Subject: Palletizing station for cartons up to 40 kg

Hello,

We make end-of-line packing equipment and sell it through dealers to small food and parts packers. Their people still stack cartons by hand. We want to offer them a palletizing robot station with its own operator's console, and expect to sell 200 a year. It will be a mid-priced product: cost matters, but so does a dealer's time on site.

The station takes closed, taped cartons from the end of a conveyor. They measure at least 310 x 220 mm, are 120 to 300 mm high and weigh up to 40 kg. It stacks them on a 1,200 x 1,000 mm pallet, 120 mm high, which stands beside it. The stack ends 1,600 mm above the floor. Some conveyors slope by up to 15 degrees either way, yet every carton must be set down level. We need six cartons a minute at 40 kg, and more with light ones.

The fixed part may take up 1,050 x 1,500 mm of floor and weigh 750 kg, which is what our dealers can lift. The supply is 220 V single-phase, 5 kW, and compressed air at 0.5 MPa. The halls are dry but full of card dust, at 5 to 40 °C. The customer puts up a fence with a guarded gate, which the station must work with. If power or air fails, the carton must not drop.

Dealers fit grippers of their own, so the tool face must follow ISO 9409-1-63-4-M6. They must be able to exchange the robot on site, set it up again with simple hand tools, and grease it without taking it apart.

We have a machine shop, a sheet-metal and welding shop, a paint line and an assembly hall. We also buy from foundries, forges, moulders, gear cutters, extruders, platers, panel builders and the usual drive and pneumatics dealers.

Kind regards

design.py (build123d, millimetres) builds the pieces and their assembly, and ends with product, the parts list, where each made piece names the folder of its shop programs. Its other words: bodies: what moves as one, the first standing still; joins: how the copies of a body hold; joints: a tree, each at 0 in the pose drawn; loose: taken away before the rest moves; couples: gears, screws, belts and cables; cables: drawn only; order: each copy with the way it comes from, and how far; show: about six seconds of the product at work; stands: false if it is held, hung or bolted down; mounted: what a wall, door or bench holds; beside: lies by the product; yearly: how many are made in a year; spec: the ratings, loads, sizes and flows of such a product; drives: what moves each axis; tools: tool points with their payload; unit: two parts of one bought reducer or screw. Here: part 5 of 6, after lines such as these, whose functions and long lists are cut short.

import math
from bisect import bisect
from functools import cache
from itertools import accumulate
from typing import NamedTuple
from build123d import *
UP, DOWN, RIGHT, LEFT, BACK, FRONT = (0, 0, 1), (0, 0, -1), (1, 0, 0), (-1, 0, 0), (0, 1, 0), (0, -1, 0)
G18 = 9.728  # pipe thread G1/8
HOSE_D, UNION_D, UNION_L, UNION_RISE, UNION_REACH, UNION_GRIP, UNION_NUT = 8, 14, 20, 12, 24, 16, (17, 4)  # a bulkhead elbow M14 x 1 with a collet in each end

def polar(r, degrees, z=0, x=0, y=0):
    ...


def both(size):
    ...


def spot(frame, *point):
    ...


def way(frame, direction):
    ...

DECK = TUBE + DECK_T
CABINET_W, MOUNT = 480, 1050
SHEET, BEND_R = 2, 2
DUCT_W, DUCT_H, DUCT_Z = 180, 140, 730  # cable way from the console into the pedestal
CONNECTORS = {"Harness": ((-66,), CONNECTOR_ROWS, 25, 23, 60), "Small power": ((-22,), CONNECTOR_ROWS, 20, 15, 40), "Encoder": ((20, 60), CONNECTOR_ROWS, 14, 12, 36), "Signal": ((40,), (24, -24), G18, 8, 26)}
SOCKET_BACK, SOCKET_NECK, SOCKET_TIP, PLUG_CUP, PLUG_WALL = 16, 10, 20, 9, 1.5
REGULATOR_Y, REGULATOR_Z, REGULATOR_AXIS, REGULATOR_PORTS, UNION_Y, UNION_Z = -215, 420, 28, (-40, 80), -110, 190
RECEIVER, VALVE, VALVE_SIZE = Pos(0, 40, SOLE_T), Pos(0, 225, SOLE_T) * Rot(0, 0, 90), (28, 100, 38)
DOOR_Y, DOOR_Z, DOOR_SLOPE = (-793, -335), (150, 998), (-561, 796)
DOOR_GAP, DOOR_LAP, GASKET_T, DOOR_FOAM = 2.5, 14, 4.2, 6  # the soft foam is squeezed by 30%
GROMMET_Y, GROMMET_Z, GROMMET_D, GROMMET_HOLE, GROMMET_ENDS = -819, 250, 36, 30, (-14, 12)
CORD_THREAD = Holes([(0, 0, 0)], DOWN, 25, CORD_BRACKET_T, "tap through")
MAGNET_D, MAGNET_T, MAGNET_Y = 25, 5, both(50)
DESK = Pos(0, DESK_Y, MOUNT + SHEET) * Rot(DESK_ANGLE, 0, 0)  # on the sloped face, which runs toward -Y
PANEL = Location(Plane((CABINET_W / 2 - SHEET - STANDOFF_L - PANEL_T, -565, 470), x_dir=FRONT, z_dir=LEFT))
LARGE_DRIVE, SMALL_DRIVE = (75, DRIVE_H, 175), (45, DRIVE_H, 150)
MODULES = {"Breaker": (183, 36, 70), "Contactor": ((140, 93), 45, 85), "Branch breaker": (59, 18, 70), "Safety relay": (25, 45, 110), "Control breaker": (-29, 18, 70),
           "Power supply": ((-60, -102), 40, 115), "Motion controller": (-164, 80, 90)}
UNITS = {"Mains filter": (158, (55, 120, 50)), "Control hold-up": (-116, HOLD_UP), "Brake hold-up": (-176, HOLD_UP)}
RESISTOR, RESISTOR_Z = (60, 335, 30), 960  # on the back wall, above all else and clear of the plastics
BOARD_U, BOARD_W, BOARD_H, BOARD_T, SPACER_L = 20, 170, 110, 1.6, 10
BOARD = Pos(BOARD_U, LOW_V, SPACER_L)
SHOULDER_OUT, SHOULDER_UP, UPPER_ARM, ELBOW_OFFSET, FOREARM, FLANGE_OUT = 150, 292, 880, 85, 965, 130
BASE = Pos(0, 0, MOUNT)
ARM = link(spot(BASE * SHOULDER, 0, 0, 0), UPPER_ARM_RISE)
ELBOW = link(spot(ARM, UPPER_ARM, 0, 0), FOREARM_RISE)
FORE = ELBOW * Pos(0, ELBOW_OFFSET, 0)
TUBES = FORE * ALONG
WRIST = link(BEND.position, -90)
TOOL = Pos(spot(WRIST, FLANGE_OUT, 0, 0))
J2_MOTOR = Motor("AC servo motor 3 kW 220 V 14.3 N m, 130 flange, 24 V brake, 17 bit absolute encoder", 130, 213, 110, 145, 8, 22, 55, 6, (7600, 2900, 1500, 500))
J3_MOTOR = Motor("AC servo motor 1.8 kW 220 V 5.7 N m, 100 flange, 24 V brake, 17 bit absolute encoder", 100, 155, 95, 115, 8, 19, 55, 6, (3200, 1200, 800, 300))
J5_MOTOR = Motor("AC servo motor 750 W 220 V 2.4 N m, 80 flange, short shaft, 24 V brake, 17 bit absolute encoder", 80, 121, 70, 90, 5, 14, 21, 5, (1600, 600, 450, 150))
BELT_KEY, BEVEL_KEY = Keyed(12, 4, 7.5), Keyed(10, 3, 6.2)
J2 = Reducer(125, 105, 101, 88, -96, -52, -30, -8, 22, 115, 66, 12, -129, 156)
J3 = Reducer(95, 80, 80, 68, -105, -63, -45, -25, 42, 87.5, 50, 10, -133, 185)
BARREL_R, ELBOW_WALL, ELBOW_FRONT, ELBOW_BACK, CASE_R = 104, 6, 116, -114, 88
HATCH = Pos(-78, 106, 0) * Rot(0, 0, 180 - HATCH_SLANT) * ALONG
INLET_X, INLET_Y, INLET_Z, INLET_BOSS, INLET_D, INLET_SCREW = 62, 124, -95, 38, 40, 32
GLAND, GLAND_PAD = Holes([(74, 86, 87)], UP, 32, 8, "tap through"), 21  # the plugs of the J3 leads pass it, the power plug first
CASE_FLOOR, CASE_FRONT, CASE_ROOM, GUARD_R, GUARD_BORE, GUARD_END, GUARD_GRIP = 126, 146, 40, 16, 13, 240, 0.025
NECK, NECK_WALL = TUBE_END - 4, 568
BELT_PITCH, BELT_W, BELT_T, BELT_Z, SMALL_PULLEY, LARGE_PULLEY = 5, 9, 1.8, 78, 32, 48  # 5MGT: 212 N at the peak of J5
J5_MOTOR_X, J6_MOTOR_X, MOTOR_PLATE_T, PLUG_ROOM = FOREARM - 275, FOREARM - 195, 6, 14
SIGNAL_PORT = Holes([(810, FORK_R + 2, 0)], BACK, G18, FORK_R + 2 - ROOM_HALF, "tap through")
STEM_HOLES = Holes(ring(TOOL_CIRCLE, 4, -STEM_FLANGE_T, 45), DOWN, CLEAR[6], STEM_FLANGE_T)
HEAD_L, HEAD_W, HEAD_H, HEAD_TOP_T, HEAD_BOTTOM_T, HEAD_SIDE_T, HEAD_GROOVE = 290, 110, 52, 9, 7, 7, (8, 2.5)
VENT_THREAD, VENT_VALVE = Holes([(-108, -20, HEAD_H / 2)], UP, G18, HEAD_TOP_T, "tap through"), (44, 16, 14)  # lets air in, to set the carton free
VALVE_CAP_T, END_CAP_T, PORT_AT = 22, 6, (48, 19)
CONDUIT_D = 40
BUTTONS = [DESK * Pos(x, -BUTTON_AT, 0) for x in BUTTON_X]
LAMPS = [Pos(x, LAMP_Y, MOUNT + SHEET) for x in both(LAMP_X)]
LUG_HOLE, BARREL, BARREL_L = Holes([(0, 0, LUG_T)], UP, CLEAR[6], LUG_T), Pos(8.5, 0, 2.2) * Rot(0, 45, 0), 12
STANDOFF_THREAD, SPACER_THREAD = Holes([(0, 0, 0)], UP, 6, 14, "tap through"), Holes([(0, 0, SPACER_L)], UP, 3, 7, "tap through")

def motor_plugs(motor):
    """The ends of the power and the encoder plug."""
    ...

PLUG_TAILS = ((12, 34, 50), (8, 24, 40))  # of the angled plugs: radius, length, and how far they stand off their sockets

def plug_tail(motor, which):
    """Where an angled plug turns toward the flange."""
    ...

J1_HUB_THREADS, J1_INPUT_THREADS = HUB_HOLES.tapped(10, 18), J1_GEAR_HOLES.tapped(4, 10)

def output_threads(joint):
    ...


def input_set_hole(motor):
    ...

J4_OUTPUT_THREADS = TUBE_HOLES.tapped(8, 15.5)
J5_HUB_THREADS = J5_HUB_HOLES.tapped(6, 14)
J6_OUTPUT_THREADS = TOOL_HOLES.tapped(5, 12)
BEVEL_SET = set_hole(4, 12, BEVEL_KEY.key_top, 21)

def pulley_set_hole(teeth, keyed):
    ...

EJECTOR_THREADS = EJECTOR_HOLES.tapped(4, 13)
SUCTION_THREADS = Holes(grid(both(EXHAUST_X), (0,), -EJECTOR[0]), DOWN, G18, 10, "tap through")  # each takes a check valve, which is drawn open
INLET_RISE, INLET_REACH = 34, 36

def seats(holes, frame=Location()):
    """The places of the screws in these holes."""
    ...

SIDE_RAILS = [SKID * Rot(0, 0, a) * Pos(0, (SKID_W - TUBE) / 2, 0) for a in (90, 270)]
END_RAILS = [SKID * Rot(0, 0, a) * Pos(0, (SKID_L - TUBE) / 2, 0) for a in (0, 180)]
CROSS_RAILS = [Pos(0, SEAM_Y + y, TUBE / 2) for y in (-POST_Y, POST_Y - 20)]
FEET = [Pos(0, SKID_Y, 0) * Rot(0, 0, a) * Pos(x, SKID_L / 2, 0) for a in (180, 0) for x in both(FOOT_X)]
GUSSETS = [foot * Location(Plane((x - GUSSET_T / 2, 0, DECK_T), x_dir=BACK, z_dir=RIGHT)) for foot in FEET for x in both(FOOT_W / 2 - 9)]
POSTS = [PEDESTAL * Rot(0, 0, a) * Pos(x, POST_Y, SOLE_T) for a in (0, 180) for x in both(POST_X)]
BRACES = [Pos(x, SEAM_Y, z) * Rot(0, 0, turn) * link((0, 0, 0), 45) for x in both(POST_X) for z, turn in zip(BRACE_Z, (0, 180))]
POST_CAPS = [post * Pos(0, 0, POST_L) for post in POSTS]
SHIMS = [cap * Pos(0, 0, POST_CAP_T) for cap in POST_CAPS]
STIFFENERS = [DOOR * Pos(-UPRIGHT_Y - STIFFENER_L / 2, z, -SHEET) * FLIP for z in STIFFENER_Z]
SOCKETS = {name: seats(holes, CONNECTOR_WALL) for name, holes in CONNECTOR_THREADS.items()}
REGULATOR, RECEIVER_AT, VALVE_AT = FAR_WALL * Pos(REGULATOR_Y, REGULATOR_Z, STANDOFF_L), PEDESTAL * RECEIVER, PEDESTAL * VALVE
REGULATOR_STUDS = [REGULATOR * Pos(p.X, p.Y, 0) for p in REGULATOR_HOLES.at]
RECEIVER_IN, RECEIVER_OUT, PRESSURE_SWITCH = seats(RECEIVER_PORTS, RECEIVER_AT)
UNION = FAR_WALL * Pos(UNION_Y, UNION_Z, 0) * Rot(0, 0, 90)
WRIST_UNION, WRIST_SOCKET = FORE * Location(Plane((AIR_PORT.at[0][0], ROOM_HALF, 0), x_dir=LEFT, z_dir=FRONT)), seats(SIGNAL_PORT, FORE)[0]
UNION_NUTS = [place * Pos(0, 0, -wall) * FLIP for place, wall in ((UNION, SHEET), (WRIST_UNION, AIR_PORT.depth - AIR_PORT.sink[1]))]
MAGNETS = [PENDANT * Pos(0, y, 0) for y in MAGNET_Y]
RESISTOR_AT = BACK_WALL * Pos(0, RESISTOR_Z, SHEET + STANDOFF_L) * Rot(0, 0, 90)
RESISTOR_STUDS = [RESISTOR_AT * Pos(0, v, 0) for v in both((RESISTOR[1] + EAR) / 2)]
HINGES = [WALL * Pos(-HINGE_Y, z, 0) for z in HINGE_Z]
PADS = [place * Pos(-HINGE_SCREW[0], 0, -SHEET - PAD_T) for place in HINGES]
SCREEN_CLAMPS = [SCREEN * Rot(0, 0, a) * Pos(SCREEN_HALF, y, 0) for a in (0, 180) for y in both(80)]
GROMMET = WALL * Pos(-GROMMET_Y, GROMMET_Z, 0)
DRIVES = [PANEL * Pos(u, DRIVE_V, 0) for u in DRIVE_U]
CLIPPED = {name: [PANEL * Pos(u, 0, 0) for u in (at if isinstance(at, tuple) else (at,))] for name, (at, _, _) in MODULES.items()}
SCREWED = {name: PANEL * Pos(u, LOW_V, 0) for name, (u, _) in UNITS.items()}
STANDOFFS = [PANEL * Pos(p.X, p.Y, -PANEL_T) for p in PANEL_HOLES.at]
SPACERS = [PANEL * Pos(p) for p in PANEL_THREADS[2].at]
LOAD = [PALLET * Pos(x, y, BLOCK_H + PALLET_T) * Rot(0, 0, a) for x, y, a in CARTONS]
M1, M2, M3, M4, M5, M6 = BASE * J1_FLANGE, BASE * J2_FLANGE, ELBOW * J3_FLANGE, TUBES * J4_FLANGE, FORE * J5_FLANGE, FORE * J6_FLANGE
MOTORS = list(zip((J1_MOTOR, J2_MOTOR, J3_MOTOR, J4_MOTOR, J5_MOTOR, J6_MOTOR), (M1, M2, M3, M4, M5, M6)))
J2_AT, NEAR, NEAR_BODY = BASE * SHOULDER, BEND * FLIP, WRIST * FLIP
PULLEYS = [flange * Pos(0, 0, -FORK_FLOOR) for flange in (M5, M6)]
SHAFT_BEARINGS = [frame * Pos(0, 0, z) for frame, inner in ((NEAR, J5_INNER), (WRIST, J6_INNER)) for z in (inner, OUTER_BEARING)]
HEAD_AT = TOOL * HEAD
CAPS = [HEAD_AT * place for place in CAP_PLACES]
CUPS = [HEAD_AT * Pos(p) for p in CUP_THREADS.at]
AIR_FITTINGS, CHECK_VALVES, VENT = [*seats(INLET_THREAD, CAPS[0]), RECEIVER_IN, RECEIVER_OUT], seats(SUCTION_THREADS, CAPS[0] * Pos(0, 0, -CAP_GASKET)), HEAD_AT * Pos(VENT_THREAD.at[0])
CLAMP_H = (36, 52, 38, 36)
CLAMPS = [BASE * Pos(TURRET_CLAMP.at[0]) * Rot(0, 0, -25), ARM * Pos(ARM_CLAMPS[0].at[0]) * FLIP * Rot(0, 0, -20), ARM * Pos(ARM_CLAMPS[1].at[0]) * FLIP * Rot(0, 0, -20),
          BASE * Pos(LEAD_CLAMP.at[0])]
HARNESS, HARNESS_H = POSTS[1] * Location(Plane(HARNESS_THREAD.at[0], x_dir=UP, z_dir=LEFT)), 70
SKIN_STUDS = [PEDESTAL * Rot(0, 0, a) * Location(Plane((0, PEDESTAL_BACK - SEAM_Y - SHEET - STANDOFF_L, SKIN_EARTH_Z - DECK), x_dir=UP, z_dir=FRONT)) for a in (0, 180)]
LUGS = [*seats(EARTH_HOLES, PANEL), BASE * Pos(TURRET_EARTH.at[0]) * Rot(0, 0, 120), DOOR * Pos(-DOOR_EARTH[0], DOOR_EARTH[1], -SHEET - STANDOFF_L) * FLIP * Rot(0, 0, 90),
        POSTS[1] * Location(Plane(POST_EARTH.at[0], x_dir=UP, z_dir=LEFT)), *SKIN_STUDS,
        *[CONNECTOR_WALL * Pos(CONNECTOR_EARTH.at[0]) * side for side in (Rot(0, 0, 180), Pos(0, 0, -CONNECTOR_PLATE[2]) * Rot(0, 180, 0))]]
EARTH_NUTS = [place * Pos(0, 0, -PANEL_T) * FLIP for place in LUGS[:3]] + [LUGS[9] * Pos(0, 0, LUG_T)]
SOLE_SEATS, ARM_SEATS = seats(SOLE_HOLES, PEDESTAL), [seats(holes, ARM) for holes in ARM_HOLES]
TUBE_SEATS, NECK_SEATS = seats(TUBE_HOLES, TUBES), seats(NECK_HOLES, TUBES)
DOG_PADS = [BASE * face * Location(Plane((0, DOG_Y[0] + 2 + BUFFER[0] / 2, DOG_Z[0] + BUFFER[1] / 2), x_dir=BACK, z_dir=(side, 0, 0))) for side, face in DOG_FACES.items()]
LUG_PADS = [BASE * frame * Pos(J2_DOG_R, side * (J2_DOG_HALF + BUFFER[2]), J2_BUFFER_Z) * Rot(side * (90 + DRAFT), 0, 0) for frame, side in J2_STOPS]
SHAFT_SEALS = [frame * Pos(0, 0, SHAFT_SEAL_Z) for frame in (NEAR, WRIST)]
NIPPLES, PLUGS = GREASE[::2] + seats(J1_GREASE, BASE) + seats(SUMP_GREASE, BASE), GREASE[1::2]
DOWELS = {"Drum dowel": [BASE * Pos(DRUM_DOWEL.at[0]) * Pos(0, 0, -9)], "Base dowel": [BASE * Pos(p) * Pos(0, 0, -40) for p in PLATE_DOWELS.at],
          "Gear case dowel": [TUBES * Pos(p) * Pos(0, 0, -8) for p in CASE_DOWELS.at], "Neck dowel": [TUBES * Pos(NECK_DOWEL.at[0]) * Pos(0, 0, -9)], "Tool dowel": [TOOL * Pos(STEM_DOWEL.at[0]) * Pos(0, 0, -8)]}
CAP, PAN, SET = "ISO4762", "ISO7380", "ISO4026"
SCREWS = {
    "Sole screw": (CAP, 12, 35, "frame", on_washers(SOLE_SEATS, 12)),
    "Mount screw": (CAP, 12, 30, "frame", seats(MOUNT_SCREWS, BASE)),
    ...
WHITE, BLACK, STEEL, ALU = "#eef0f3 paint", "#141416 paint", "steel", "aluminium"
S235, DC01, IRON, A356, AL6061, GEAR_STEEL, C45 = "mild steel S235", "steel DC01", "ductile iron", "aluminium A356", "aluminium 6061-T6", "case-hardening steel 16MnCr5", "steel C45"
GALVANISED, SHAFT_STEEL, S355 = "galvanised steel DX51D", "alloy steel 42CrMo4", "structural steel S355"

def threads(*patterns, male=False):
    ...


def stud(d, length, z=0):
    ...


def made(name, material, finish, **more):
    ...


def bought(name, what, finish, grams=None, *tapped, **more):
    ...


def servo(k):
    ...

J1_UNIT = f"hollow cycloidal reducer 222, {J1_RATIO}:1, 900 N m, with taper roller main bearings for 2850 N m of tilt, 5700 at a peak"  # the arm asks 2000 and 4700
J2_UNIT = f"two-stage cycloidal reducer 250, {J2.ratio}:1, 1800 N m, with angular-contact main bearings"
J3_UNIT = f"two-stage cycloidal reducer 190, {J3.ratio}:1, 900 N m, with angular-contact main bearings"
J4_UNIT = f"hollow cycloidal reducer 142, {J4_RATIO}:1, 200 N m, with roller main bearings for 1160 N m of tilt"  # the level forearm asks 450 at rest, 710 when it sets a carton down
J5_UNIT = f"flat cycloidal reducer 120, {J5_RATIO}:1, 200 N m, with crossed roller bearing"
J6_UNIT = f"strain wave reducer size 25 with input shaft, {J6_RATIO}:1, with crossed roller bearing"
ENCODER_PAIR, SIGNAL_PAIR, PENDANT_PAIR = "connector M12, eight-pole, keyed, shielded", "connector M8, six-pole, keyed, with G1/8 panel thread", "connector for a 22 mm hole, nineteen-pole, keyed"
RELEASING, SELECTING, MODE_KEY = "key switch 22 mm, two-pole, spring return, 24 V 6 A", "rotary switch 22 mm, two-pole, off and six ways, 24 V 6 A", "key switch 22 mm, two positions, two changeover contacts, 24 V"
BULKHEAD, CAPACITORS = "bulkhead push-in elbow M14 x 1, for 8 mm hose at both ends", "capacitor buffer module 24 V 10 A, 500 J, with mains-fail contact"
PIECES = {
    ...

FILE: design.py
    **bought("Release contacts", RELEASING, "black plastic", 35),
    **bought("Brake selector", SELECTING, "black plastic", 20),
    **bought("Selector contacts", SELECTING, "black plastic", 140),
    **bought("Mode switch", MODE_KEY, "chrome", 50),
    **bought("Mode contacts", MODE_KEY, "black plastic", 35),
    **bought("Pendant socket", PENDANT_PAIR, "zinc steel", 45),
    **bought("Socket nut", PENDANT_PAIR, "black plastic", 5),
    **bought("Pendant plug", PENDANT_PAIR, "zinc steel", 80),
    **bought("Teach pendant", "hand-held teach pendant 24 V 3 W, with three-position enabling switch, emergency stop and 8 m cord", "dark grey plastic", 550, material="ABS"),
    **bought("Pendant magnet", f"MAGNET {MAGNET_D}x{MAGNET_T}", STEEL),
    **bought("Standoff", "weld standoff M6 x 20, plain steel", STEEL, 20, STANDOFF_THREAD, material=S235),
    **made("Cord bracket", S235, WHITE),
    **bought("Door stud", "weld standoff M6 x 20, plain steel", STEEL, 20, STANDOFF_THREAD, material=S235),
    **bought("Skin stud", "weld standoff M6 x 20, plain steel", STEEL, 20, STANDOFF_THREAD, material=S235),
    **bought("Resistor stud", "weld standoff M6 x 20, plain steel", STEEL, 20, STANDOFF_THREAD, material=S235),
    **bought("Cord gland", "cable gland M25 x 1.5 with strain relief clamp, for a cord of 11 to 17", "black plastic", 18, material="PA6", threads=stud(CORD_THREAD.d, 8)),
    **made("Backplate", GALVANISED, "zinc steel"),
    **bought("Rail", "top-hat rail EN 60715 35 x 7.5 x 410", "zinc steel", 130),
    **bought("Large servo drive", "servo drive 220 V 3 kW, EtherCAT, safe torque off, safe speed and position limits, brake output, dynamic brake, 24 V logic, encoder battery", "dark grey plastic", 2200),
    **bought("Small servo drive", "servo drive 220 V 750 W, EtherCAT, safe torque off, safe speed limit, brake output, dynamic brake, own braking resistor, 24 V logic, encoder battery", "dark grey plastic", 1000),
    **bought("Breaker", "circuit breaker (fuse) two-pole 32 A 230 V", "light grey plastic", 240, material="PA6 V0"),
    **bought("Contactor", "contactor 32 A 230 V, 24 V coil, with mirror contact", "light grey plastic", 520, material="PA6 V0"),
    **bought("Branch breaker", "circuit breaker (fuse) 1P+N 16 A 230 V", "light grey plastic", 120, material="PA6 V0"),
    **bought("Safety relay", "configurable safety relay 24 V, ten two-channel inputs, four safe outputs and three delayed contacts 6 A", "yellow plastic", 350, material="PA6 V0"),
    **bought("Control breaker", "circuit breaker (fuse) 1P+N 6 A 230 V", "light grey plastic", 120, material="PA6 V0"),
    **bought("Power supply", "power supply 220 V to 24 V 10 A", "light grey plastic", 600, material="PA6 V0"),
    **bought("Motion controller", "robot motion controller 24 V 20 W with I/O, EtherCAT", "dark grey plastic", 700, material="PA6 V0"),
    **bought("Mains filter", "mains filter 250 V 32 A", ALU, 650),
    **bought("Braking resistor", "braking resistor 12 ohm 500 W, aluminium housed, with thermal switch", ALU, 1100),
    **bought("Control hold-up", CAPACITORS, ALU, 750),
    **bought("Brake hold-up", CAPACITORS, ALU, 750),
    **bought("Earth lug", "ring terminal M6 for 6 mm2, tinned copper, with serrated face", "zinc steel", 3, material="copper"),
    **bought("Earth nut", "ISO4032 M6", "zinc steel"),
    **bought("Sole washer", "ISO7089 M12", "zinc steel"),
    **bought("Shoulder washer", "ISO7089 M12", WHITE),
    **bought("Elbow washer", "ISO7089 M10", WHITE),
    **bought("Forearm washer", "ISO7089 M8", "zinc steel"),
    **bought("Neck washer", "ISO7089 M8", "zinc steel"),
    **bought("Harness clamp", "cable clamp 40 with spacer post 70", "black plastic", 55, material="PA6"),
    **bought("Board spacer", "hexagon spacer M3 x 10, male and female", "brass", 2, threads=threads(SPACER_THREAD) + stud(3, 6)),
    **made("Brake board", "FR4", "green"),
    **made("Base plate", S235, WHITE),
    **bought("Base dowel", "ISO2338 12x40", STEEL),
    **made("Waist stop", S355, BLACK),
    **made("Base drum", IRON, WHITE),
    **bought("Drum dowel", "ISO2338 6x16", STEEL),
    **bought("Drum seal", "dust lip 222 x 232 x 7, NBR profile sold by the metre", "black rubber", 40, material="rubber NBR"),
    **made("Cable sleeve", C45, "blackened steel"),
    **bought("J1 reducer hub", J1_UNIT, STEEL, 8500, J1_HUB_THREADS),
    **bought("J1 reducer ring", J1_UNIT, STEEL, 6000),
    **bought("J1 reducer input", J1_UNIT, STEEL, 1300, J1_INPUT_THREADS),
    **made("Waist gear", GEAR_STEEL, STEEL),
    **made("Turret", IRON, WHITE),
    **bought("Sleeve seal", "lip seal 60 x 80 x 7", "black rubber", 25, material="rubber NBR"),
    **made("Waist dog", SHAFT_STEEL, WHITE),
    **bought("Buffer", "buffer pad 24 x 20 x 6, polyurethane 90 Shore A", "light grey rubber", 4, material="TPU"),
    **bought("Drain tube", "grease drain plug M8, long", "zinc steel", 25, threads=stud(8, 10)),
    **made("Motor seat", AL6061, WHITE),
    **servo(0),
    **bought("J1 motor O-ring", "ORING 95x2", "black rubber"),
    **made("Waist pinion", GEAR_STEEL, STEEL),
    **bought("J2 reducer case", J2_UNIT, WHITE, 8000),
    **bought("J2 reducer output", J2_UNIT, STEEL, 14000, output_threads(J2)),
    **bought("J2 reducer input", J2_UNIT, STEEL, 550, input_set_hole(J2_MOTOR)),
    **bought("J2 case O-ring", "ORING 198x2", "black rubber"),
    **servo(1),
    **bought("J2 motor O-ring", "ORING 110x2", "black rubber"),
    **bought("Grease nipple", "grease nipple M6 DIN 71412", "zinc steel", 4, threads=stud(6, 6)),
    **bought("Grease plug", "screw plug M6 with sealing ring", "zinc steel", 4, threads=stud(6, 6)),
    **made("Upper arm", A356, WHITE),
    **made("Shoulder dog", S355, WHITE),
    **bought("Turret clamp", "conduit clamp 40 with rubber insert and spacer post 36", "zinc steel", 70),
    **bought("Shoulder clamp", "conduit clamp 40 with rubber insert and spacer post 52", "zinc steel", 70),
    **bought("Elbow clamp", "conduit clamp 40 with rubber insert and spacer post 38", "zinc steel", 70),
    **bought("Lead clamp", "conduit clamp 40 with rubber insert and spacer post 36", "zinc steel", 70),
    **bought("J3 reducer case", J3_UNIT, WHITE, 3400),
    **bought("J3 reducer output", J3_UNIT, STEEL, 6000, output_threads(J3)),
    **bought("J3 reducer input", J3_UNIT, STEEL, 600, input_set_hole(J3_MOTOR)),
    **bought("J3 case O-ring", "ORING 156x2", "black rubber"),
    **servo(2),
    **bought("J3 motor O-ring", "ORING 95x2", "black rubber"),
    **made("Elbow housing", A356, WHITE),
    **made("Elbow cover", AL6061, WHITE),
    **bought("Conduit elbow", "flanged conduit elbow 40, 90 degrees, hinged in two halves", "black plastic", 80, material="PA6"),
    **bought("Cable gland", "split cable gland M32 x 1.5, with an insert for cables of 10 and 5", "black plastic", 26, material="PA6", threads=stud(GLAND.d, GLAND.depth)),
    **made("Gear case", AL6061, WHITE),
    **bought("Gear case dowel", "ISO2338 6x16", STEEL),
    **made("Guard tube", C45, "blackened steel"),
    **servo(3),
    **made("Roll pinion", GEAR_STEEL, STEEL),
    **made("Roll gear", GEAR_STEEL, STEEL),
    **bought("J4 reducer case", J4_UNIT, STEEL, 4400),
    **bought("J4 reducer output", J4_UNIT, STEEL, 1150, J4_OUTPUT_THREADS),
    **bought("J4 reducer input", J4_UNIT, STEEL, 850),
    **made("Forearm tube", A356, WHITE),
    **bought("Roll seal", "lip seal 32 x 52 x 7", "black rubber", 14, material="rubber NBR"),
    **bought("Neck dowel", "ISO2338 6x16", STEEL),
    **made("Wrist housing", A356, WHITE),
    **made("Wrist cover", AL6061, WHITE),
    **made("Throat plate", DC01, WHITE),
    **bought("Wrist union", BULKHEAD, "zinc steel", 30, threads=stud(UNION_D, UNION_L)),
    **bought("Wrist socket", "sensor socket M8, four-pole, with G1/8 panel thread", "zinc steel", 10, threads=stud(G18, SIGNAL_PORT.depth)),
    **servo(4),
    **servo(5),
    **made("Bend motor plate", S235, "zinc steel"),
    **made("Flange motor plate", S235, "zinc steel"),
    **bought("Motor pulley", "timing pulley 5MGT, 32 teeth, bore 14 with keyway", ALU, 60, pulley_set_hole(SMALL_PULLEY, J5_MOTOR)),
    **bought("Bend pulley", "timing pulley 5MGT, 48 teeth, bore 12 with keyway", ALU, 135, pulley_set_hole(LARGE_PULLEY, BELT_KEY)),
    **bought("Cross pulley", "timing pulley 5MGT, 32 teeth, bore 12 with keyway", ALU, 62, pulley_set_hole(SMALL_PULLEY, BELT_KEY)),
    **bought("J5 belt", "timing belt 750-5MGT-9, working tension 370 N", "black rubber", 27, material="rubber CR"),
    **bought("J6 belt", "timing belt 550-5MGT-9, working tension 370 N", "black rubber", 20, material="rubber CR"),
    **made("Bend carrier", C45, "blackened steel"),
    **made("Cross carrier", C45, "blackened steel"),
    **made("Bend shaft", SHAFT_STEEL, STEEL),
    **made("Cross shaft", SHAFT_STEEL, STEEL),
    **bought("Pulley key", "parallel key DIN 6885 A 4 x 4 x 14", STEEL, 1.7),
    **bought("Gear key", "parallel key DIN 6885 A 3 x 3 x 8", STEEL, 0.5),
    **bought("Shaft seal", "lip seal 12 x 20 x 5", "black rubber", 2, material="rubber NBR"),
    **bought("Shaft bearing inner", "BEARING 6901", STEEL),
    **bought("Shaft bearing outer", "BEARING 6901", STEEL),
    **bought("Support bearing inner", "ball bearing 6908-2RS C3, 40 x 62 x 12", STEEL, 45),
    **bought("Support bearing outer", "ball bearing 6908-2RS C3, 40 x 62 x 12", STEEL, 70),
    **bought("J5 reducer hub", J5_UNIT, STEEL, 1150, J5_HUB_THREADS),
    **bought("J5 reducer ring", J5_UNIT, WHITE, 1150),
    **bought("J5 reducer input", J5_UNIT, STEEL, 100),
    **made("Wrist body", A356, WHITE),
    **bought("Mitre gear", "mitre gear module 1.5, 20 teeth, bore 10 with keyway, hardened", STEEL, 50, BEVEL_SET),
    **bought("J6 reducer case", J6_UNIT, STEEL, 800),
    **bought("J6 reducer output", J6_UNIT, STEEL, 600, J6_OUTPUT_THREADS),
    **bought("J6 reducer input", J6_UNIT, STEEL, 170),
    **made("Tool flange", C45, "blackened steel"),
    **bought("Tool dowel", "ISO2338 6x14", STEEL),
    **made("Stem", S355, BLACK),
    **made("Stem foot", S235, BLACK),
    **made("Vacuum body", "aluminium 6063-T6", "#77777e anodised aluminium"),
    **made("Valve cap", AL6061, "#5c5f66 anodised aluminium"),
    **made("End cap", AL6061, "#77777e anodised aluminium"),
    **made("Cap gasket", "rubber NBR", "black rubber"),
    **bought("Ejector", "multi-stage vacuum ejector, 0.5 MPa, 120 l/min, -85 kPa, with silencers", "black plastic", 240, EJECTOR_THREADS, SUCTION_THREADS),
    **bought("Check valve", "vacuum check valve G1/8, bore 6", ALU, 9, threads=stud(G18, 7)),
    **bought("Vent valve", "vacuum solenoid valve 2/2 G1/8, normally closed, 24 V 2 W", "black plastic", 40, threads=stud(G18, 7)),
    **bought("Air fitting", "push-in fitting G1/8 for 8 mm hose", "white plastic", 12, threads=stud(G18, 7)),
    **bought("Vacuum switch", "vacuum switch G1/8, 24 V", "white plastic", 25, threads=stud(G18, 7)),
    **bought("Suction cup", "bellows suction cup 40, 2.5 folds, with G1/8 nipple, sealing ring and flow check", "#1f7fb8 rubber", 22, material="silicone", threads=stud(G18, 6, 6)),
    **bought("Pallet", "block pallet 1200 x 1000, plywood on nine pine blocks", "#8f7f70 plywood", 15000, material="plywood", prop=True),
    **bought("Carton", "carton of canned goods 310 x 220 x 120", "#e9e4e6 card", 5000, material="card", prop=True),
    **{name: {"bought": f"{standard} M{d}x{length}", "finish": WHITE if name in ("Base screw", "Drum screw", "J2 case screw", "J3 case screw", "J2 arm screw", "J3 arm screw") else "blackened steel" if standard != PAN else "zinc steel"}
       for name, (standard, d, length, _, _) in SCREWS.items()},
}

COUNT = {
    "Side rail": len(SIDE_RAILS), "End rail": len(END_RAILS), "Cross rail": len(CROSS_RAILS), "Foot": len(FEET), "Gusset": len(GUSSETS), "Post": len(POSTS),
    "Brace": len(BRACES), "Door stiffener": len(STIFFENERS), "Wall leaf": len(HINGES), "Door leaf": len(HINGES), "Hinge pad": len(PADS), "Screen clamp": len(SCREEN_CLAMPS),
    "Black button": len(BUTTONS[3:]), "Black contacts": len(BUTTONS[3:]), "Lamp base": len(LAMPS), "Lamp nut": len(LAMPS), "Standoff": len(STANDOFFS), "Large servo drive": len(DRIVES[:3]),
    "Small servo drive": len(DRIVES[3:]), "Breaker": len(CLIPPED["Breaker"]), "Contactor": len(CLIPPED["Contactor"]), "Safety relay": len(CLIPPED["Safety relay"]), "Control breaker": len(CLIPPED["Control breaker"]), "Power supply": len(CLIPPED["Power supply"]),
    "Motion controller": len(CLIPPED["Motion controller"]), "Earth lug": len(LUGS), "Earth nut": len(EARTH_NUTS), "Sole washer": len(SOLE_SEATS), "Shoulder washer": len(ARM_SEATS[0]), "Elbow washer": len(ARM_SEATS[1]),
    "Board spacer": len(SPACERS), "Base dowel": len(DOWELS["Base dowel"]), "Grease nipple": len(NIPPLES), "Grease plug": len(PLUGS), "Gear case dowel": len(DOWELS["Gear case dowel"]), "Neck dowel": len(DOWELS["Neck dowel"]),
    "Wrist cover": 2, "Motor pulley": len(PULLEYS), "Shaft bearing inner": len(SHAFT_BEARINGS), "Shaft bearing outer": len(SHAFT_BEARINGS), "Mitre gear": 2, "Tool dowel": len(DOWELS["Tool dowel"]),
    "Post cap": len(POST_CAPS), "Post shim": len(SHIMS), "Regulator stud": len(REGULATOR_STUDS), "Union nut": len(UNION_NUTS), "Skin stud": len(SKIN_STUDS), "Resistor stud": len(RESISTOR_STUDS),
    "Forearm washer": len(TUBE_SEATS), "Neck washer": len(NECK_SEATS), "Buffer": len(DOG_PADS + LUG_PADS), "Pulley key": 2, "Shaft seal": len(SHAFT_SEALS),
    "Pendant magnet": len(MAGNETS), "Cap gasket": len(CAPS), "Check valve": len(CHECK_VALVES), "Air fitting": len(AIR_FITTINGS), "Suction cup": len(CUPS), "Carton": len(LOAD),
} | {name: len(screw[4]) for name, screw in SCREWS.items()} | {f"{name} {half}": len(places) for name, places in SOCKETS.items() for half in ("socket", "plug")}


def every(*names):
    """All copies of these pieces; a name with a number is that copy."""
    return [copy for name in names for copy in ([name] if name.rpartition("-")[2].isdigit() else [f"{name}-{k + 1}" for k in range(COUNT.get(name, 1))])]


BY_THE_DOOR = (12, 14, 15)
MOVING = {
    "door": ["Door", "Door stiffener", "Door upright", "Door leaf", "Latch plate", "Filter fan", "Exhaust filter", "Door stud", "Earth lug-5"],
    "handle": ["Latch handle", "Latch cam"],
    **{f"carton {k}": [f"Carton-{k}"] for k in BY_THE_DOOR},
    "turret": ["Turret", "J1 reducer ring", "Sleeve seal", "Motor seat", "J1 stator", "J1 brake", "J1 encoder", "J1 motor O-ring", "Waist dog", "Buffer", "Drain tube", "Turret clamp", "Lead clamp", "Earth lug-4", "J2 reducer case", "J2 case O-ring", "J2 stator", "J2 brake", "J2 encoder",
               "J2 motor O-ring", "Grease nipple-1", "Grease nipple-5", "Grease plug-1"],
    "waist gear": ["Waist gear", "J1 reducer input"],
    "J1 rotor": ["J1 rotor", "Waist pinion"],
    "upper arm": ["Upper arm", "Shoulder dog", "J2 reducer output", "J3 reducer output", "Shoulder clamp", "Elbow clamp", "Shoulder washer", "Elbow washer"],
    "J2 rotor": ["J2 rotor", "J2 reducer input"],
    "elbow": ["Elbow housing", "Elbow cover", "J3 reducer case", "J3 case O-ring", "J3 stator", "J3 brake", "J3 encoder", "J3 motor O-ring", "Grease nipple-2", "Grease plug-2", "Conduit elbow", "Cable gland", "Gear case", "Gear case dowel", "Guard tube", "J4 reducer case",
              "J4 stator", "J4 brake", "J4 encoder", "Grease nipple-3", "Grease plug-3"],
    "J3 rotor": ["J3 rotor", "J3 reducer input"],
    "roll gear": ["Roll gear", "J4 reducer input"],
    "J4 rotor": ["J4 rotor", "Roll pinion"],
    "forearm": ["Forearm tube", "J4 reducer output", "Neck dowel", "Wrist housing", "Wrist cover", "Throat plate", "Bend motor plate", "Flange motor plate", "J5 stator", "J5 brake", "J5 encoder", "J6 stator", "J6 brake", "J6 encoder",
                "Bend carrier", "Cross carrier", "J5 reducer hub", "Shaft bearing outer", "Support bearing inner", "J5 belt", "J6 belt", "Roll seal", "Shaft seal", "Forearm washer", "Neck washer", "Wrist union", "Union nut-2", "Wrist socket"],
    "J5 rotor": ["J5 rotor", "Motor pulley-1"],
    "bend shaft": ["Bend shaft", "Pulley key-1", "Bend pulley", "J5 reducer input", "Shaft bearing inner-1", "Shaft bearing inner-2"],
    "wrist": ["Wrist body", "J5 reducer ring", "Support bearing outer", "J6 reducer case", "Grease nipple-4", "Grease plug-4"],
    "J6 rotor": ["J6 rotor", "Motor pulley-2"],
    "cross shaft": ["Cross shaft", "Pulley key-2", "Gear key", "Cross pulley", "Mitre gear-1", "Shaft bearing inner-3", "Shaft bearing inner-4"],
    "flange input": ["J6 reducer input", "Mitre gear-2"],
    "flange": ["J6 reducer output", "Tool flange", "Tool dowel", "Stem", "Stem foot", "Vacuum body", "Valve cap", "End cap", "Cap gasket", "Ejector", "Check valve", "Air fitting-1", "Vacuum switch", "Vent valve", "Suction cup"],
}


def hinge(name, on, moves, frame, span=None, **more):
    return {"name": name, "type": "hinge", "on": on, "moves": moves, "at": list(frame.position), "axis": list(way(frame, UP)), **({"range": list(span)} if span else {}), **more}


def joined(how, first, *others):
    return [[a, b, how] for a in every(first) for b in every(*others)]


def put(names, side=UP, travel=60, frame=Location(), **more):
    return {"put": every(*([names] if isinstance(names, str) else names)) if names[0] != "@" else [names], "from": list(way(frame, side)), "travel": travel, **more}


def drive(*names):
    """Screws go in along their own axes."""
    return [{"put": every(name), "from": list(way(SCREWS[name][4][0], UP)), "travel": SCREWS[name][2] + 2} for name in names]


def reach_in(names, *moves):
    """Pieces that come in from the side, through the open door or between the posts."""
    return {"put": every(*names), "path": [list(move) for move in (*moves, (-CABINET_W - 100, 0, 0))]}


def group(name, steps, side=UP, travel=60, frame=Location(), **more):
    return [{"group": name, "steps": steps}, put("@" + name, side, travel, frame, **more)]


def motor_parts(k):
    return [f"J{k} {part}" for part in ("stator", "rotor", "brake", "encoder")]


def singly(name, places, side=UP, travel=60):
    return [put(copy, side, travel, place) for copy, place in zip(every(name), places)]


def round_about(name, places, frame, back, out, on=0):
    """A ring of pieces, one by one: each way leads back along its axis, out from the frame's, and on."""
    steps = []
    for copy, place in zip(every(name), places):
        x, y, _ = spot(frame.inverse(), *place.position)
        moves = (way(place, UP) * back, way(frame, Vector(x, y).normalized()) * out, way(place, UP) * on)
        steps.append({"put": [copy], "path": [list(move) for move in moves if move.length]})
    return steps


SKID_STEPS = [put("Side rail-1"), put("End rail-1", BACK), put("End rail-2", FRONT), put("Cross rail", UP, 90), put("Side rail-2", RIGHT, 90), put("Deck"), *singly("Foot", FEET, BACK), put("Gusset")]
FRAME_STEPS = [put("Sole plate"), put("Post"), put(["Brace-1", "Brace-2"], LEFT, 100), put(["Brace-3", "Brace-4"], RIGHT, 100), put("Post cap"), put("Post shim"),
               *group("seat", [put("Mounting plate"), put("Waist stop", DOWN, 100), *drive("Stop screw")]), *drive("Mount screw")]
CONSOLE_STEPS = [put("Console shell"), put("Door frame", RIGHT), put("Standoff", LEFT), put("Cord bracket", BACK), put("Hinge pad", RIGHT), put("Console floor", DOWN), *group("back wall", [put("Console back"), put(["Connector plate", "Resistor stud"], FRONT)], BACK), put("Desk")]
PANEL_STEPS = [put("Backplate"), put("Rail", LEFT), *drive("Rail screw"), put(["Large servo drive", "Small servo drive", *UNITS], LEFT), *drive("Unit screw"), put(list(MODULES), LEFT), put("Board spacer", LEFT), put("Brake board", LEFT),
               *drive("Board screw"), put(["Earth lug-1", "Earth lug-2", "Earth lug-3"], LEFT), *drive("Earth screw"), put(["Earth nut-1", "Earth nut-2", "Earth nut-3"], RIGHT, 15)]
DESK_STEPS = [put(["Screen", "Display"], UP, 60, DESK), reach_in(["Screen clamp"], way(DESK, DOWN) * 150), reach_in(["Screen screw"], way(DESK, DOWN) * 100),
              put(["Stop button", "Red button", "Green button", "Black button"], UP, 30, DESK),
              reach_in(["Stop contacts", "Red contacts", "Green contacts", "Black contacts"], way(DESK, DOWN) * 150), put(["Lamp base", "Green dome", "Clear dome"]), reach_in(["Lamp nut"], (0, 0, -150)), put(["Isolator plate", "Isolator knob"], FRONT, 30),
              reach_in(["Isolator switch"], (0, 150, 0)), put("Grommet", LEFT, 30), reach_in(["Cord gland"], (12, 0, 0), (0, 200, 0)),
              put(["Release switch", "Brake selector", "Mode switch", "Pendant socket"], RIGHT, 30), reach_in(["Release contacts", "Selector contacts", "Mode contacts", "Socket nut"]),
              reach_in(["Braking resistor"], (0, -80, 0), (0, -80, -150)), reach_in(["Resistor screw"], (0, -150, 0)), reach_in([f"{name} socket" for name in CONNECTORS], (0, -150, 0)),
              reach_in(["Earth lug-9"], (0, -150, 0)), reach_in(["Earth bolt"], (0, -150, 0)), put("Earth lug-10", BACK, 520), put("Earth nut-4", BACK, 520)]
DOOR_STEPS = [put("Door"), put("Door upright", RIGHT), put(["Door stiffener", "Door stud"], RIGHT), put("Earth lug-5", RIGHT, 10), *drive("Door earth screw"), put(["Filter fan", "Exhaust filter"], LEFT), put(["Wall leaf", "Door leaf"], LEFT), *drive("Door hinge screw"),
              put(["Latch plate", "Latch handle"], LEFT, 20), *drive("Latch screw"), put("Latch cam", RIGHT, 10), *drive("Cam screw")]
TURRET_STEPS = [put("Turret"), put("Sleeve seal", DOWN), *group("waist reducer", [put(["J1 reducer hub", "J1 reducer ring", "J1 reducer input"]), put("Waist gear"), *drive("Waist gear screw")], DOWN),
                *drive("J1 ring screw"), put("Waist dog", DOWN), *drive("Dog screw"), *singly("Buffer", DOG_PADS + LUG_PADS, UP, 10)]
BASE_STEPS = [put("Base plate"), put("Drum dowel"), put("Base drum"), *drive("Drum screw"), put("Drum seal"), *group("turret", TURRET_STEPS, UP, 70), *drive("Hub screw"), put("Grease nipple-6", DOWN, 30), put("Cable sleeve", DOWN, 140),
              *drive("Sleeve screw"), put("Drain tube", DOWN, 20)]
J4_STEPS = [put("Gear case"), put("Guard tube", UP, 130, TUBES), *group("J4 motor", [put(motor_parts(4)), put("Roll pinion", UP, 30, M4), *drive("J4 set screw")], DOWN, 40, M4), *drive("J4 motor screw"),
            *group("roll reducer", [put(["J4 reducer case", "J4 reducer output", "J4 reducer input"]), put("Roll gear", DOWN, 20, TUBES)], UP, 120, TUBES), *drive("J4 case screw"),
            put("Grease nipple-3", LEFT, 10, TUBES), put("Grease plug-3", RIGHT, 10, TUBES)]
ELBOW_STEPS = [put("Elbow housing"), *group("elbow reducer", [put(["J3 reducer case", "J3 reducer output"]), put("J3 case O-ring", RIGHT, 15)], LEFT), *drive("J3 case screw"),
               *group("J3 motor", [put(motor_parts(3)), put("J3 motor O-ring", LEFT, 70), put("J3 reducer input", LEFT), *drive("J3 set screw")], RIGHT, 150), *drive("J3 motor screw"), put(["Grease nipple-2", "Grease plug-2"], RIGHT, 20),
               put("Gear case dowel", UP, 20, TUBES), *group("roll drive", J4_STEPS, UP, 150, TUBES), *drive("Gear case screw"), put("Cable gland", RIGHT, 20), put("Conduit elbow", LEFT, 20), *drive("Inlet screw")]
BODY_STEPS = [put("Wrist body"), put(["Support bearing outer", "Support bearing inner"], RIGHT, 20),
              *group("flange reducer", [put(["J6 reducer case", "J6 reducer output", "J6 reducer input"]), put("Mitre gear-2", UP, 20), *drive("Nose gear set screw")], DOWN, 110), *drive("J6 case screw"),
              put(["J5 reducer hub", "J5 reducer ring", "J5 reducer input"], LEFT, 40), *drive("J5 ring screw"), put("Grease nipple-4", UP, 10, NIPPLES[3]), put("Grease plug-4", UP, 10, PLUGS[3])]


def bearing(k):
    return [f"Shaft bearing outer-{k}", f"Shaft bearing inner-{k}"]


BEND_STEPS = [put("Bend carrier"), put("Shaft seal-1", LEFT, 15), put(bearing(1), RIGHT, 12), put(bearing(2), LEFT, 12), put("Bend shaft", RIGHT, 45), put("Pulley key-1", RIGHT, 10, NEAR)]
CROSS_STEPS = [put("Cross carrier"), put("Shaft seal-2", RIGHT, 15), put(bearing(3), LEFT, 12), put(bearing(4), RIGHT, 12), put("Cross shaft", LEFT, 70), put(["Pulley key-2", "Gear key"], RIGHT, 10, WRIST),
               put("Mitre gear-1", LEFT, 20), *drive("Cross gear set screw"), put("Cross pulley", RIGHT, 25), *drive("J6 pulley set screw")]
WRIST_STEPS = [*group("forearm tube", [put("Forearm tube"), put("Roll seal", DOWN, 90, TUBES)], UP, 100, TUBES), put("Forearm washer", UP, 10, TUBES), *drive("Forearm screw"), put("Neck dowel", UP, 20, TUBES),
               put("Wrist housing", UP, 30, TUBES), *round_about("Neck washer", NECK_SEATS, TUBES, 20, -20, 480), *drive("Neck screw"),
               {"put": every("Wrist union"), "path": [list(way(FORE, FRONT) * 45), list(way(FORE, RIGHT) * 300)]}, put(["Union nut-2", "Wrist socket"], BACK, 15, FORE),
               *group("J5 motor", [put(motor_parts(5)), put("Bend motor plate", LEFT, 30), *drive("J5 motor screw"), put("Motor pulley-1", LEFT, 25), *drive("J5 motor set screw")], LEFT, 140), *drive("J5 plate screw"),
               *group("J6 motor", [put(motor_parts(6)), put("Flange motor plate", RIGHT, 30), *drive("J6 motor screw"), put("Motor pulley-2", RIGHT, 25), *drive("J6 motor set screw")], RIGHT, 140), *drive("J6 plate screw"),
               put("Throat plate", UP, 210, TUBES), *drive("Throat screw"), *group("wrist body", BODY_STEPS, DOWN, 170), *group("bend input", BEND_STEPS, LEFT, 55), *drive("J5 carrier screw", "J5 hub screw"),
               put("Bend pulley", LEFT, 25), *drive("J5 pulley set screw"),
               *group("cross input", CROSS_STEPS, RIGHT, 75), *drive("J6 carrier screw"),
               {"put": every("J5 belt", "J6 belt"), "in_place": "wound"},  # each closed belt goes on with its motor pulley, and is tightened by the plate's slots
               put("Wrist cover-1", LEFT, 20), put("Wrist cover-2", RIGHT, 20),
               *drive("Near cover screw", "Far cover screw"), put("Tool flange", DOWN, 20), *drive("Tool flange screw"), put("Tool dowel", DOWN, 20)]
HEAD_STEPS = [put("Vacuum body"), put("Suction cup", DOWN, 15), put(["Vent valve", "Vacuum switch"], UP, 15), put("Cap gasket-2", RIGHT, 10),
              *group("valve cap", [put("Valve cap"), put("Cap gasket-1", RIGHT, 10), put("Ejector", RIGHT, 10), *drive("Ejector screw"), put("Check valve", RIGHT, 10), put("Air fitting-1", UP, 15)], LEFT, 160),
              *drive("Valve cap screw"), put("End cap", RIGHT, 10), *drive("End cap screw")]
# Liquid gasket goes on the flat faces round the grease of J1 (ring, hub, sleeve and motor seat), J4 (motor, reducer and forearm tube) and the wrist (both reducers and the bend carrier).
ORDER = [
    *SKID_STEPS, *group("pedestal frame", FRAME_STEPS), reach_in(["Sole washer"], (0, 0, 5)), reach_in(["Sole screw"], (0, 0, 40)),
    *[{"put": every(name), "path": [[-out, 0, 0], [0, 200, 0]]} for name, out in (("Harness clamp", 10), ("Harness clamp screw", 120), ("Earth lug-6", 10), ("Post earth screw", 30))],
    *group("receiver", [put("Air receiver"), put(["Air fitting-2", "Air fitting-3", "Pressure switch"], UP, 10)], BACK, 400), put("Solenoid valve", BACK),
    *[{"put": every(name), "path": [[0, 0, 14], [0, 320, 0]]} for name in ("Receiver screw", "Valve screw")],
    *group("front skin", [put("Front skin"), put("Skin stud-2", BACK), put("Regulator stud", RIGHT), put("Earth lug-8", BACK, 10), *drive("Front earth screw"), put("Air union", RIGHT, 25), put("Union nut-1", LEFT, 25)], FRONT, 260),
    put("Filter regulator", RIGHT), *drive("Regulator screw"), put("Pedestal top"), *drive("Top screw"),
    *group("console", CONSOLE_STEPS, FRONT), *drive("Floor screw"), reach_in(["Console screw"], (0, -150, 0)), *DESK_STEPS, *group("controls", PANEL_STEPS, LEFT, 480), *drive("Backplate screw"), put("Door gasket", LEFT, 10),
    {"group": "door", "steps": DOOR_STEPS},
    {"put": ["@door"], "turn": {"at": [2 * SHEET - CABINET_W / 2, DOOR_Y[0] + DOOR_LAP, 0], "axis": list(UP), "angle": 1.5}, "path": [[-0.4, 13, 0], [-70, 0, 0]]}, *drive("Wall hinge screw"),
    put("Base dowel"), *group("waist", BASE_STEPS), *drive("Base screw"), put([f"{name} plug" for name in CONNECTORS], BACK, 520),
    *group("rear skin", [put("Rear skin"), put("Skin stud-1", FRONT), put("Earth lug-7", FRONT, 10), *drive("Rear earth screw")], BACK, 260), *drive("Skin screw"), put("Motor seat", UP, 20), *drive("Motor seat screw"),
    *group("J1 motor", [put(motor_parts(1)), put("J1 motor O-ring", DOWN, 70), put("Waist pinion", DOWN), *drive("J1 set screw")], UP, 90), *drive("J1 motor screw"), reach_in(["Turret clamp"], (0, 0, 8)), put(["Lead clamp", "Grease nipple-5"], UP, 10), *drive("Turret clamp screw"),
    put("Earth lug-4", UP, 10), *drive("Turret earth screw"),
    *group("shoulder reducer", [put(["J2 reducer case", "J2 reducer output"]), put("J2 case O-ring", RIGHT, 15)], LEFT), *drive("J2 case screw"),
    *group("J2 motor", [put(motor_parts(2)), put("J2 motor O-ring", LEFT, 70), put("J2 reducer input", LEFT), *drive("J2 set screw")], RIGHT, 130), *drive("J2 motor screw"), put(["Grease nipple-1", "Grease plug-1"], RIGHT, 20),
    *group("upper arm", [put("Upper arm"), put("Shoulder dog", RIGHT, 30), *drive("Shoulder dog screw")], LEFT, 80),
    put("Shoulder washer", LEFT, 10), *drive("J2 arm screw"), *group("elbow", ELBOW_STEPS, RIGHT, 70), put("Elbow washer", LEFT, 10), *drive("J3 arm screw"),
    put(["Shoulder clamp", "Elbow clamp"], LEFT, 110), *drive("Arm clamp screw"),
    *WRIST_STEPS, put("Elbow cover", UP, 20, ELBOW * HATCH), *drive("Elbow cover screw"),
    *group("stem", [put("Stem"), put("Stem foot", DOWN)], DOWN, 20), *round_about("Stem screw", seats(STEM_HOLES, TOOL), TOOL, 18, 100), *group("head", HEAD_STEPS, DOWN, 30), *drive("Stem foot screw"),
    *group("pendant", [put("Teach pendant"), put("Pendant magnet", LEFT, 10)], RIGHT), put("Pendant plug", RIGHT), put("Pallet", LEFT), put("Carton", UP, 130),
]


def on(body, frame, *points):
    return [[body, list(spot(frame, *p))] for p in points]


def cable(d, *runs, finish="black rubber"):
    return {"d": d, "finish": finish, "through": [point for run in runs for point in run]}


WORLD = Location()


def terminal(name, k=0, v=15, du=0):
    """A terminal on the face of a device on the backplate."""
    if name in MODULES:
        return spot(CLIPPED[name][k], du, v, MODULES[name][2])
    if name in UNITS:
        return spot(SCREWED[name], du, v, UNITS[name][1][2] + 6)
    if name == "Braking resistor":
        return spot(RESISTOR_AT, du, v, RESISTOR[2] + 6)
    if name == "Brake board":
        return spot(PANEL * BOARD, du, v, BOARD_T + 12)
    return spot(DRIVES[k], du, v, (LARGE_DRIVE if k < 3 else SMALL_DRIVE)[2] + 6)


def wire(d, a, b, finish="blue plastic", rise=12):
    """A lead between two terminals, in an arch clear of the devices."""
    x = min(a.X, b.X) - 4 * d - rise
    return cable(d, on("frame", WORLD, a, (x, a.Y + (b.Y - a.Y) * 0.12, a.Z + (b.Z - a.Z) * 0.12), (x, b.Y + (a.Y - b.Y) * 0.12, b.Z + (a.Z - b.Z) * 0.12), b), finish=finish)


def desk_lead(start, direction, end):
    return cable(4, on("frame", WORLD, start, start + Vector(direction) * 22, (min(start.X, 20) - 20, start.Y + 40, max(start.Z - 40, 780)), (-20, (start.Y + end.Y) / 2, 640), (0, end.Y, end.Z + 30), end), finish="grey plastic")


def back_lead(d, start, end, finish="black rubber"):
    """From a terminal on the backplate to one on the console's back wall."""
    x, bend = min(start.X, 20) - 4 * d - 20, 4 * d + 10
    middle = (min(x, (x + end.X) / 2), end.Y - bend - 45, (start.Z + 3 * end.Z) / 4)
    return cable(d, on("frame", WORLD, start, (x, start.Y, start.Z + 5), middle, end + Vector(-d, -bend, 0), end), finish=finish)


def lane(k):
    """A cable's place in the bundle that rises through the waist."""
    return polar(18, 360 * k / 11) if k < 11 else polar(7, 90 * k)


def pole(name, k):
    """The back of a socket, in the console."""
    return spot(SOCKETS[name][k], 0, 0, SOCKET_BACK)


def plug_end(name, k):
    return spot(SOCKETS[name][k], 0, 0, -SOCKET_TIP - CONNECTORS[name][4])


def in_clamp(k):
    return spot(HARNESS, 0, 0, HARNESS_H) + lane(k) * 0.85


def up_waist(k):
    """From the harness clamp up the waist."""
    (x, y, _), clamp = lane(k), in_clamp(k)
    return on("frame", WORLD, clamp, (clamp.X - 5, clamp.Y - 30, 915), (x + 10, y + 55, 965 + y), (x, y + 8, 1020), (x, y, MOUNT + 60)) + on("turret", BASE, (x, y, 132))


def riser(start, k):
    """From the connector wall through the harness clamp and up the waist."""
    clamp = in_clamp(k)
    return on("frame", WORLD, start, start + Vector(0, 60, 0), (clamp.X, 60, DUCT_Z - 20 - lane(k).Y), (clamp.X, clamp.Y - 22, DUCT_Z + 35)) + up_waist(k)


def dress(k=None):
    """The way of the conduit, from the turret's window into the elbow's fitting; k is a cable's place in it.
    It is soft corrugated polyurethane, in two halves that close round the cables. The shoulder's loop has a radius of 125, the elbow's narrow one 75, which leaves each cable in it six of its diameters."""
    du, dv, _ = (0, 0, 0) if k is None else polar(11, 40 * k)
    return (on("turret", BASE * Pos(0, du, dv), (-22, 10, 174), (-82, 46, 173), (-166, 63, 149), (-227, 121, 161))
            + on("upper arm", ARM * Pos(0, du, dv), (-47, -79, -248), (26, -65, -236), (96, -12, -179), (190, 0, -172), (300, 0, -170), (600, 0, -158), (770, -12, -156), (UPPER_ARM - 60, -14, -163), (UPPER_ARM, 0, -170), (UPPER_ARM + 60, 7, -196))
            + on("elbow", ELBOW * Pos(du, 0, dv), (-3, 105, -248), (10, 161, -271), (29, 217, -246), (42, 234, -206), (55, 221, -160), (INLET_X, INLET_Y + INLET_REACH, INLET_Z - INLET_RISE), (INLET_X, INLET_Y + 14, INLET_Z - INLET_RISE)))


def into_elbow(k=None):
    du, dv, _ = (0, 0, 0) if k is None else polar(11, 40 * k)
    return dress(k)[:-1] + on("elbow", ELBOW, (INLET_X + du, INLET_Y + 6 + dv / 2, INLET_Z - INLET_RISE + 8 + dv / 2), (INLET_X + du, INLET_Y + dv, INLET_Z + 8))


def through_roll(k):
    y, z, _ = polar(8, 60 * k)
    return on("elbow", FORE, (INLET_X - 4, 24, -52), (INLET_X + 8, 2 + y, -22 + z), (ELBOW_FRONT - 12, y, z), (CASE_FRONT, y, z)) + on("forearm", FORE, (GUARD_END + 10, y, z), (380, 2 * y, 2 * z), (NECK_WALL, y, z))


def through_gland(dx):
    x, y, z = GLAND.at[0]
    return on("elbow", ELBOW, (52 + dx, 108, -40), (66 + dx, 90, -20), (x + dx, y, 30), (x + dx, y, z - 7), (x + dx, y, z + 25))


def past_motors(side, z):
    """Along the top or the bottom of the wrist housing, past the J5 motor."""
    return on("forearm", FORE, (625, side * 43, z), (J5_MOTOR_X, side * 48.5, z), (738, side * 47, z))


def in_leg(body, union):
    """A hose's way into the leg of a bulkhead elbow."""
    return on(body, union, *[(UNION_REACH + x, 0, UNION_RISE) for x in (0, -UNION_GRIP)])


def out_of_neck(body, union):
    return on(body, union, *[(0, 0, z - UNION_L) for z in (UNION_GRIP, 0, -8)])


def to_head(k):
    """From the top of the wrist housing, in a loop down behind the stem that stays slack with J5 and J6 both at the ends of their ranges"""
    dz = 6 * k
    return (on("forearm", FORE, (850, 128 - dz, 10 + dz), (970, 160 + dz, 65 + dz), (1080, 130 + dz, 90))
            + on("flange", TOOL, (105 - dz, 160, -10), (60 - dz, 95, -120), (0, 38 - dz, -175), (-70, 36 - dz, -190)))


def through_grommet(lead, *further):
    _, x, y = lead
    return on("frame", GROMMET, *[(x, y, z) for z in (GROMMET_ENDS[1] + 6, *GROMMET_ENDS[::-1], GROMMET_ENDS[0] - 6, *further)])


def lead_clamp(dy, dz):
    return on("turret", CLAMPS[3], *[(x, dy, CLAMP_H[3] + dz) for x in both(10)])


def lug(k, beyond=0):
    return spot(LUGS[k] * BARREL, 0, 0, BARREL_L + beyond)


def plug(k, which, dx=0, dy=0, dz=0):
    """A motor's power (0) or encoder (1) plug, in the motor's frame."""
    motor = MOTORS[k][0]
    end = spot(plug_tail(motor, which), 0, 0, PLUG_TAILS[which][1]) if motor.angled else Vector(motor_plugs(motor)[which])
    return end + Vector(dx, dy, dz)


# Supply rails
#   mains, 220 V 50-60 Hz, 32 A, 3 x 6 mm2: grommet, its own gland, isolator, breaker, filter, two contactors in series
#     three large drives on one DC link with the braking resistor, which takes 12 kW at 380 V, where J1 and J2 together return 10
#     branch breaker, 16 A: three small drives, each with its own resistor
#   motors, rated and peak: J1 10 and 27 A, J2 13 and 33 A, J3 9 and 25 A, J4 to J6 at most 4.2 and 12 A
#   control breaker, 6 A, before the contactors: both power supplies; each has a hold-up module, which carries its rail for 3 s or more
#   control, 24 V 6 A from Power supply-1: motion controller, the drives' logic, screen, pendant, safety relay, buttons, lamps, fan, vacuum and pressure switch; solenoid and vent valve on the controller's outputs
#   brakes, 24 V 3.5 A from Power supply-2: through the safety relay to the brake board's six channels, or through release switch and selector to one brake
# Each motor has a power and brake cable, whose earth core earths its link, and an encoder cable; those of J3 to J6 run in the conduit with the air hose and the head's lead.
# Each cable has a plug of its own at the connector wall, behind the rear skin: 26 across for the power of J1 to J3, 18 for J4 to J6, 15 for an encoder and 11 for signals, so that no power fits a signal socket.
# They are threaded in from the motors with these plugs on, the hose last. Like plugs carry their axis's number. The head's hose and lead part again on the wrist.
# The stop buttons of desk, pendant and gate, the gate's switch and the resistor's thermal switch each open both channels of the safety relay. The drives then brake along the path; 1.2 s later its delayed
# contacts take their torque off and drop both contactors and the brake board. It resets only if both contactors' mirror contacts have closed. The fence, with stop, reset and start outside its gate, is the user's.
# With the mode key at teach the gate may be open: the drives then run only while the pendant's enabling switch is held halfway, and under their safe speed limits, 250 mm/s at the head.
# When the mains fails, the hold-up modules keep the logic alive and the brakes lifted, and the drives stop along the path on what the motors return.
# A brake lifts only while two switches are on: its drive's in the return, and the controller's in the feed. The controller tries each by the sense line whenever the arm stands, and opens the safety relay
# if one has failed or a drive trips. J1 carries no weight, so after a trip its shorted windings slow it and its brake closes at rest; the other brakes close at once.
# To free someone, the arm is slung, the selector set to one joint and the release key held: this feeds that brake past the board, and the shorted windings slow the joint.
# Air: filter regulator, receiver, solenoid valve, ejector; none enters the console. Without power the valve stays as it is and the vent valve shut, so that the head keeps its carton.
# If the supply fails, the receiver runs the ejector for 2.5 s from 0.4 MPa; if the arm's hose bursts, the check valves shut and the head holds for about 2 s on taped card.
# The pressure switch or the vacuum switch then makes the controller set the carton down, which takes 1.4 s.
POWER_CABLES, ENCODER_CABLES = ((9, 0), (10, 2), (10, 4), (7, 5), (7, 6), (7, 7)), ((6, 1), (6, 10), (5, 11), (5, 12), (5, 13), (5, 14))  # diameter and lane of each
MOTOR_SOCKETS = [(("Harness" if axis < 3 else "Small power", axis % 3), ("Encoder", axis)) for axis in range(6)]
EARTH_LANE, HOSE_LANE, SWITCH_LANE = 3, 8, 9
INFEED_WAY = on("frame", WORLD, (-275, 200, DECK + 7), (-280, -380, DECK + 30), (-295, -620, DECK + 30), (-300, -735, 185))  # in a sleeve
MOTOR_WAYS = [  # from the top of the waist to each motor's two plugs
    (on("turret", BASE, (22, -2, 168)) + lead_clamp(-10, -4) + on("turret", BASE, (130, -8, 148), (176, -36, 122), (212, -66, 138)) + on("turret", M1, plug(0, 0, dz=44), plug(0, 0)),
     on("turret", BASE, (22, 12, 162)) + lead_clamp(2, -12) + on("turret", BASE, (128, 4, 156), (150, -40, 150), (160, -84, 168), (170, -104, 215), (178, -102, 266)) + on("turret", M1, plug(0, 1, 0, 2, 20), plug(0, 1))),
    (on("turret", BASE, (18, 16, 174)) + lead_clamp(0, 9) + on("turret", BASE, (118, 6, 202), (125, -2, 255)) + on("turret", M2, plug(1, 0, 28), plug(1, 0)),
     on("turret", BASE, (22, 2, 166)) + lead_clamp(12, -2) + on("turret", BASE, (140, 26, 184), (200, 30, 230)) + on("turret", M2, plug(1, 1, 28), plug(1, 1))),
    (into_elbow(0) + through_gland(-2.5) + on("elbow", ELBOW, (86, 92, 140)) + on("elbow", M3, plug(2, 0, 32, 0, -6), plug(2, 0)),
     into_elbow(1) + through_gland(5.3) + on("elbow", ELBOW, (100, 96, 150)) + on("elbow", M3, plug(2, 1, 50, 0, 10), plug(2, 1, 18), plug(2, 1))),
    (into_elbow(2) + on("elbow", ELBOW, (58, 112, -48), (62, 88, -10), (62, 92, 44)) + on("elbow", M4, plug(3, 0, 18, -12), plug(3, 0)),
     into_elbow(3) + on("elbow", ELBOW, (50, 112, -48), (48, 90, -12), (42, 92, 40), (20, 112, 60)) + on("elbow", M4, plug(3, 1, 16, -4), plug(3, 1))),
    (into_elbow(4) + through_roll(4) + on("forearm", M5, plug(4, 0, 28), plug(4, 0)),
     into_elbow(5) + through_roll(1) + on("forearm", M5, plug(4, 1, 24), plug(4, 1))),
    (into_elbow(6) + through_roll(2) + past_motors(-1, 12) + on("forearm", M6, plug(5, 0, -14, -42), plug(5, 0, 4, -20), plug(5, 0)),
     into_elbow(7) + through_roll(3) + past_motors(-1, -20) + on("forearm", M6, plug(5, 1, -14, -40, 6), plug(5, 1, 4, -18), plug(5, 1))),
]
CABLES = [
    cable(CONDUIT_D, dress()),
    *[cable(d, riser(plug_end(*MOTOR_SOCKETS[axis][which]), k), MOTOR_WAYS[axis][which]) for which, cables in enumerate((POWER_CABLES, ENCODER_CABLES)) for axis, (d, k) in enumerate(cables)],
    *[back_lead(d, terminal("drive", axis, v), pole(*MOTOR_SOCKETS[axis][which])) for which, (cables, v) in enumerate(((POWER_CABLES, -45), (ENCODER_CABLES, 20))) for axis, (d, _) in enumerate(cables)],
    # air: from outside to the regulator, the receiver, the valve, the wrist and the head
    cable(HOSE_D, on("frame", WORLD, (310, 200, DECK + 5), (310, -60, DECK + 8), (308, -210, DECK + 20), (300, -305, 200), (291, -318, 365)), on("frame", REGULATOR, *[(REGULATOR_PORTS[0] + x, y, REGULATOR_AXIS) for x, y in ((-30, -8), (0, 0))])),
    cable(HOSE_D, on("frame", REGULATOR, *[(REGULATOR_PORTS[1] + x, y, REGULATOR_AXIS) for x, y in ((0, 0), (30, -8), (55, -60))]), on("frame", UNION, (90, -6, UNION_RISE + 6), (40, 0, UNION_RISE)), in_leg("frame", UNION)),
    cable(HOSE_D, out_of_neck("frame", UNION), on("frame", WORLD, (160, UNION_Y, UNION_Z + 4), (108, -106, 235), (84, -92, 330)), on("frame", RECEIVER_IN, (42, -16, 72), (4, -2, 48), (0, 0, 18))),
    cable(HOSE_D, on("frame", RECEIVER_OUT, (0, 0, 18), (0, 6, 48), (-8, 52, 72)), on("frame", WORLD, (-22, 186, 290)), on("frame", VALVE_AT, (0, 25, 90), (0, 25, VALVE_SIZE[2] + 6))),
    cable(HOSE_D, on("frame", VALVE_AT, (0, -25, VALVE_SIZE[2] + 6), (0, -25, 120)), on("frame", WORLD, (45, 190, 600), in_clamp(HOSE_LANE) - Vector(0, 0, 50)), up_waist(HOSE_LANE), into_elbow(), through_roll(0), past_motors(1, 0),
          in_leg("forearm", WRIST_UNION)),

    cable(HOSE_D, out_of_neck("forearm", WRIST_UNION), on("forearm", FORE, (800, 116, 3)), to_head(0), on("flange", CAPS[0], (0, HEAD_H / 2 + 34, -18), (0, HEAD_H / 2 + 18, VALVE_CAP_T / 2))),
    # the head's lead, for vacuum switch and vent valve; that of solenoid valve and pressure switch
    *[back_lead(3.5, terminal("Motion controller", v=15 - 20 * k, du=30), pole("Signal", k)) for k in range(2)],
    cable(3.5, riser(plug_end("Signal", 0), SWITCH_LANE), into_elbow(8), through_roll(5), past_motors(1, -14), on("forearm", FORE, (785, 38, -17), (806, 40, -6)), on("forearm", WRIST_SOCKET, (0, 0, -SIGNAL_PORT.depth))),
    *[cable(3.5, on("forearm", WRIST_SOCKET, (0, 0, 14), (0, 0, 30)), to_head(1), end) for end in (on("flange", HEAD_AT, (-115, 24, HEAD_H / 2 + 32), (-128, 22, HEAD_H / 2 + 22)), on("flange", VENT, (6, 18, 28), (0, 0, VENT_VALVE[2])))],
    *[cable(4, on("frame", Pos(plug_end("Signal", 1)), (0, 0, 0), (0, 50, 0), (10, 140, -140)), end)
      for end in (on("frame", PRESSURE_SWITCH, (10, -10, 120), (0, 0, 45)), on("frame", VALVE_AT, (-44, -40, 260), (0, -6, 130), (0, 0, VALVE_SIZE[2] + 6)))],
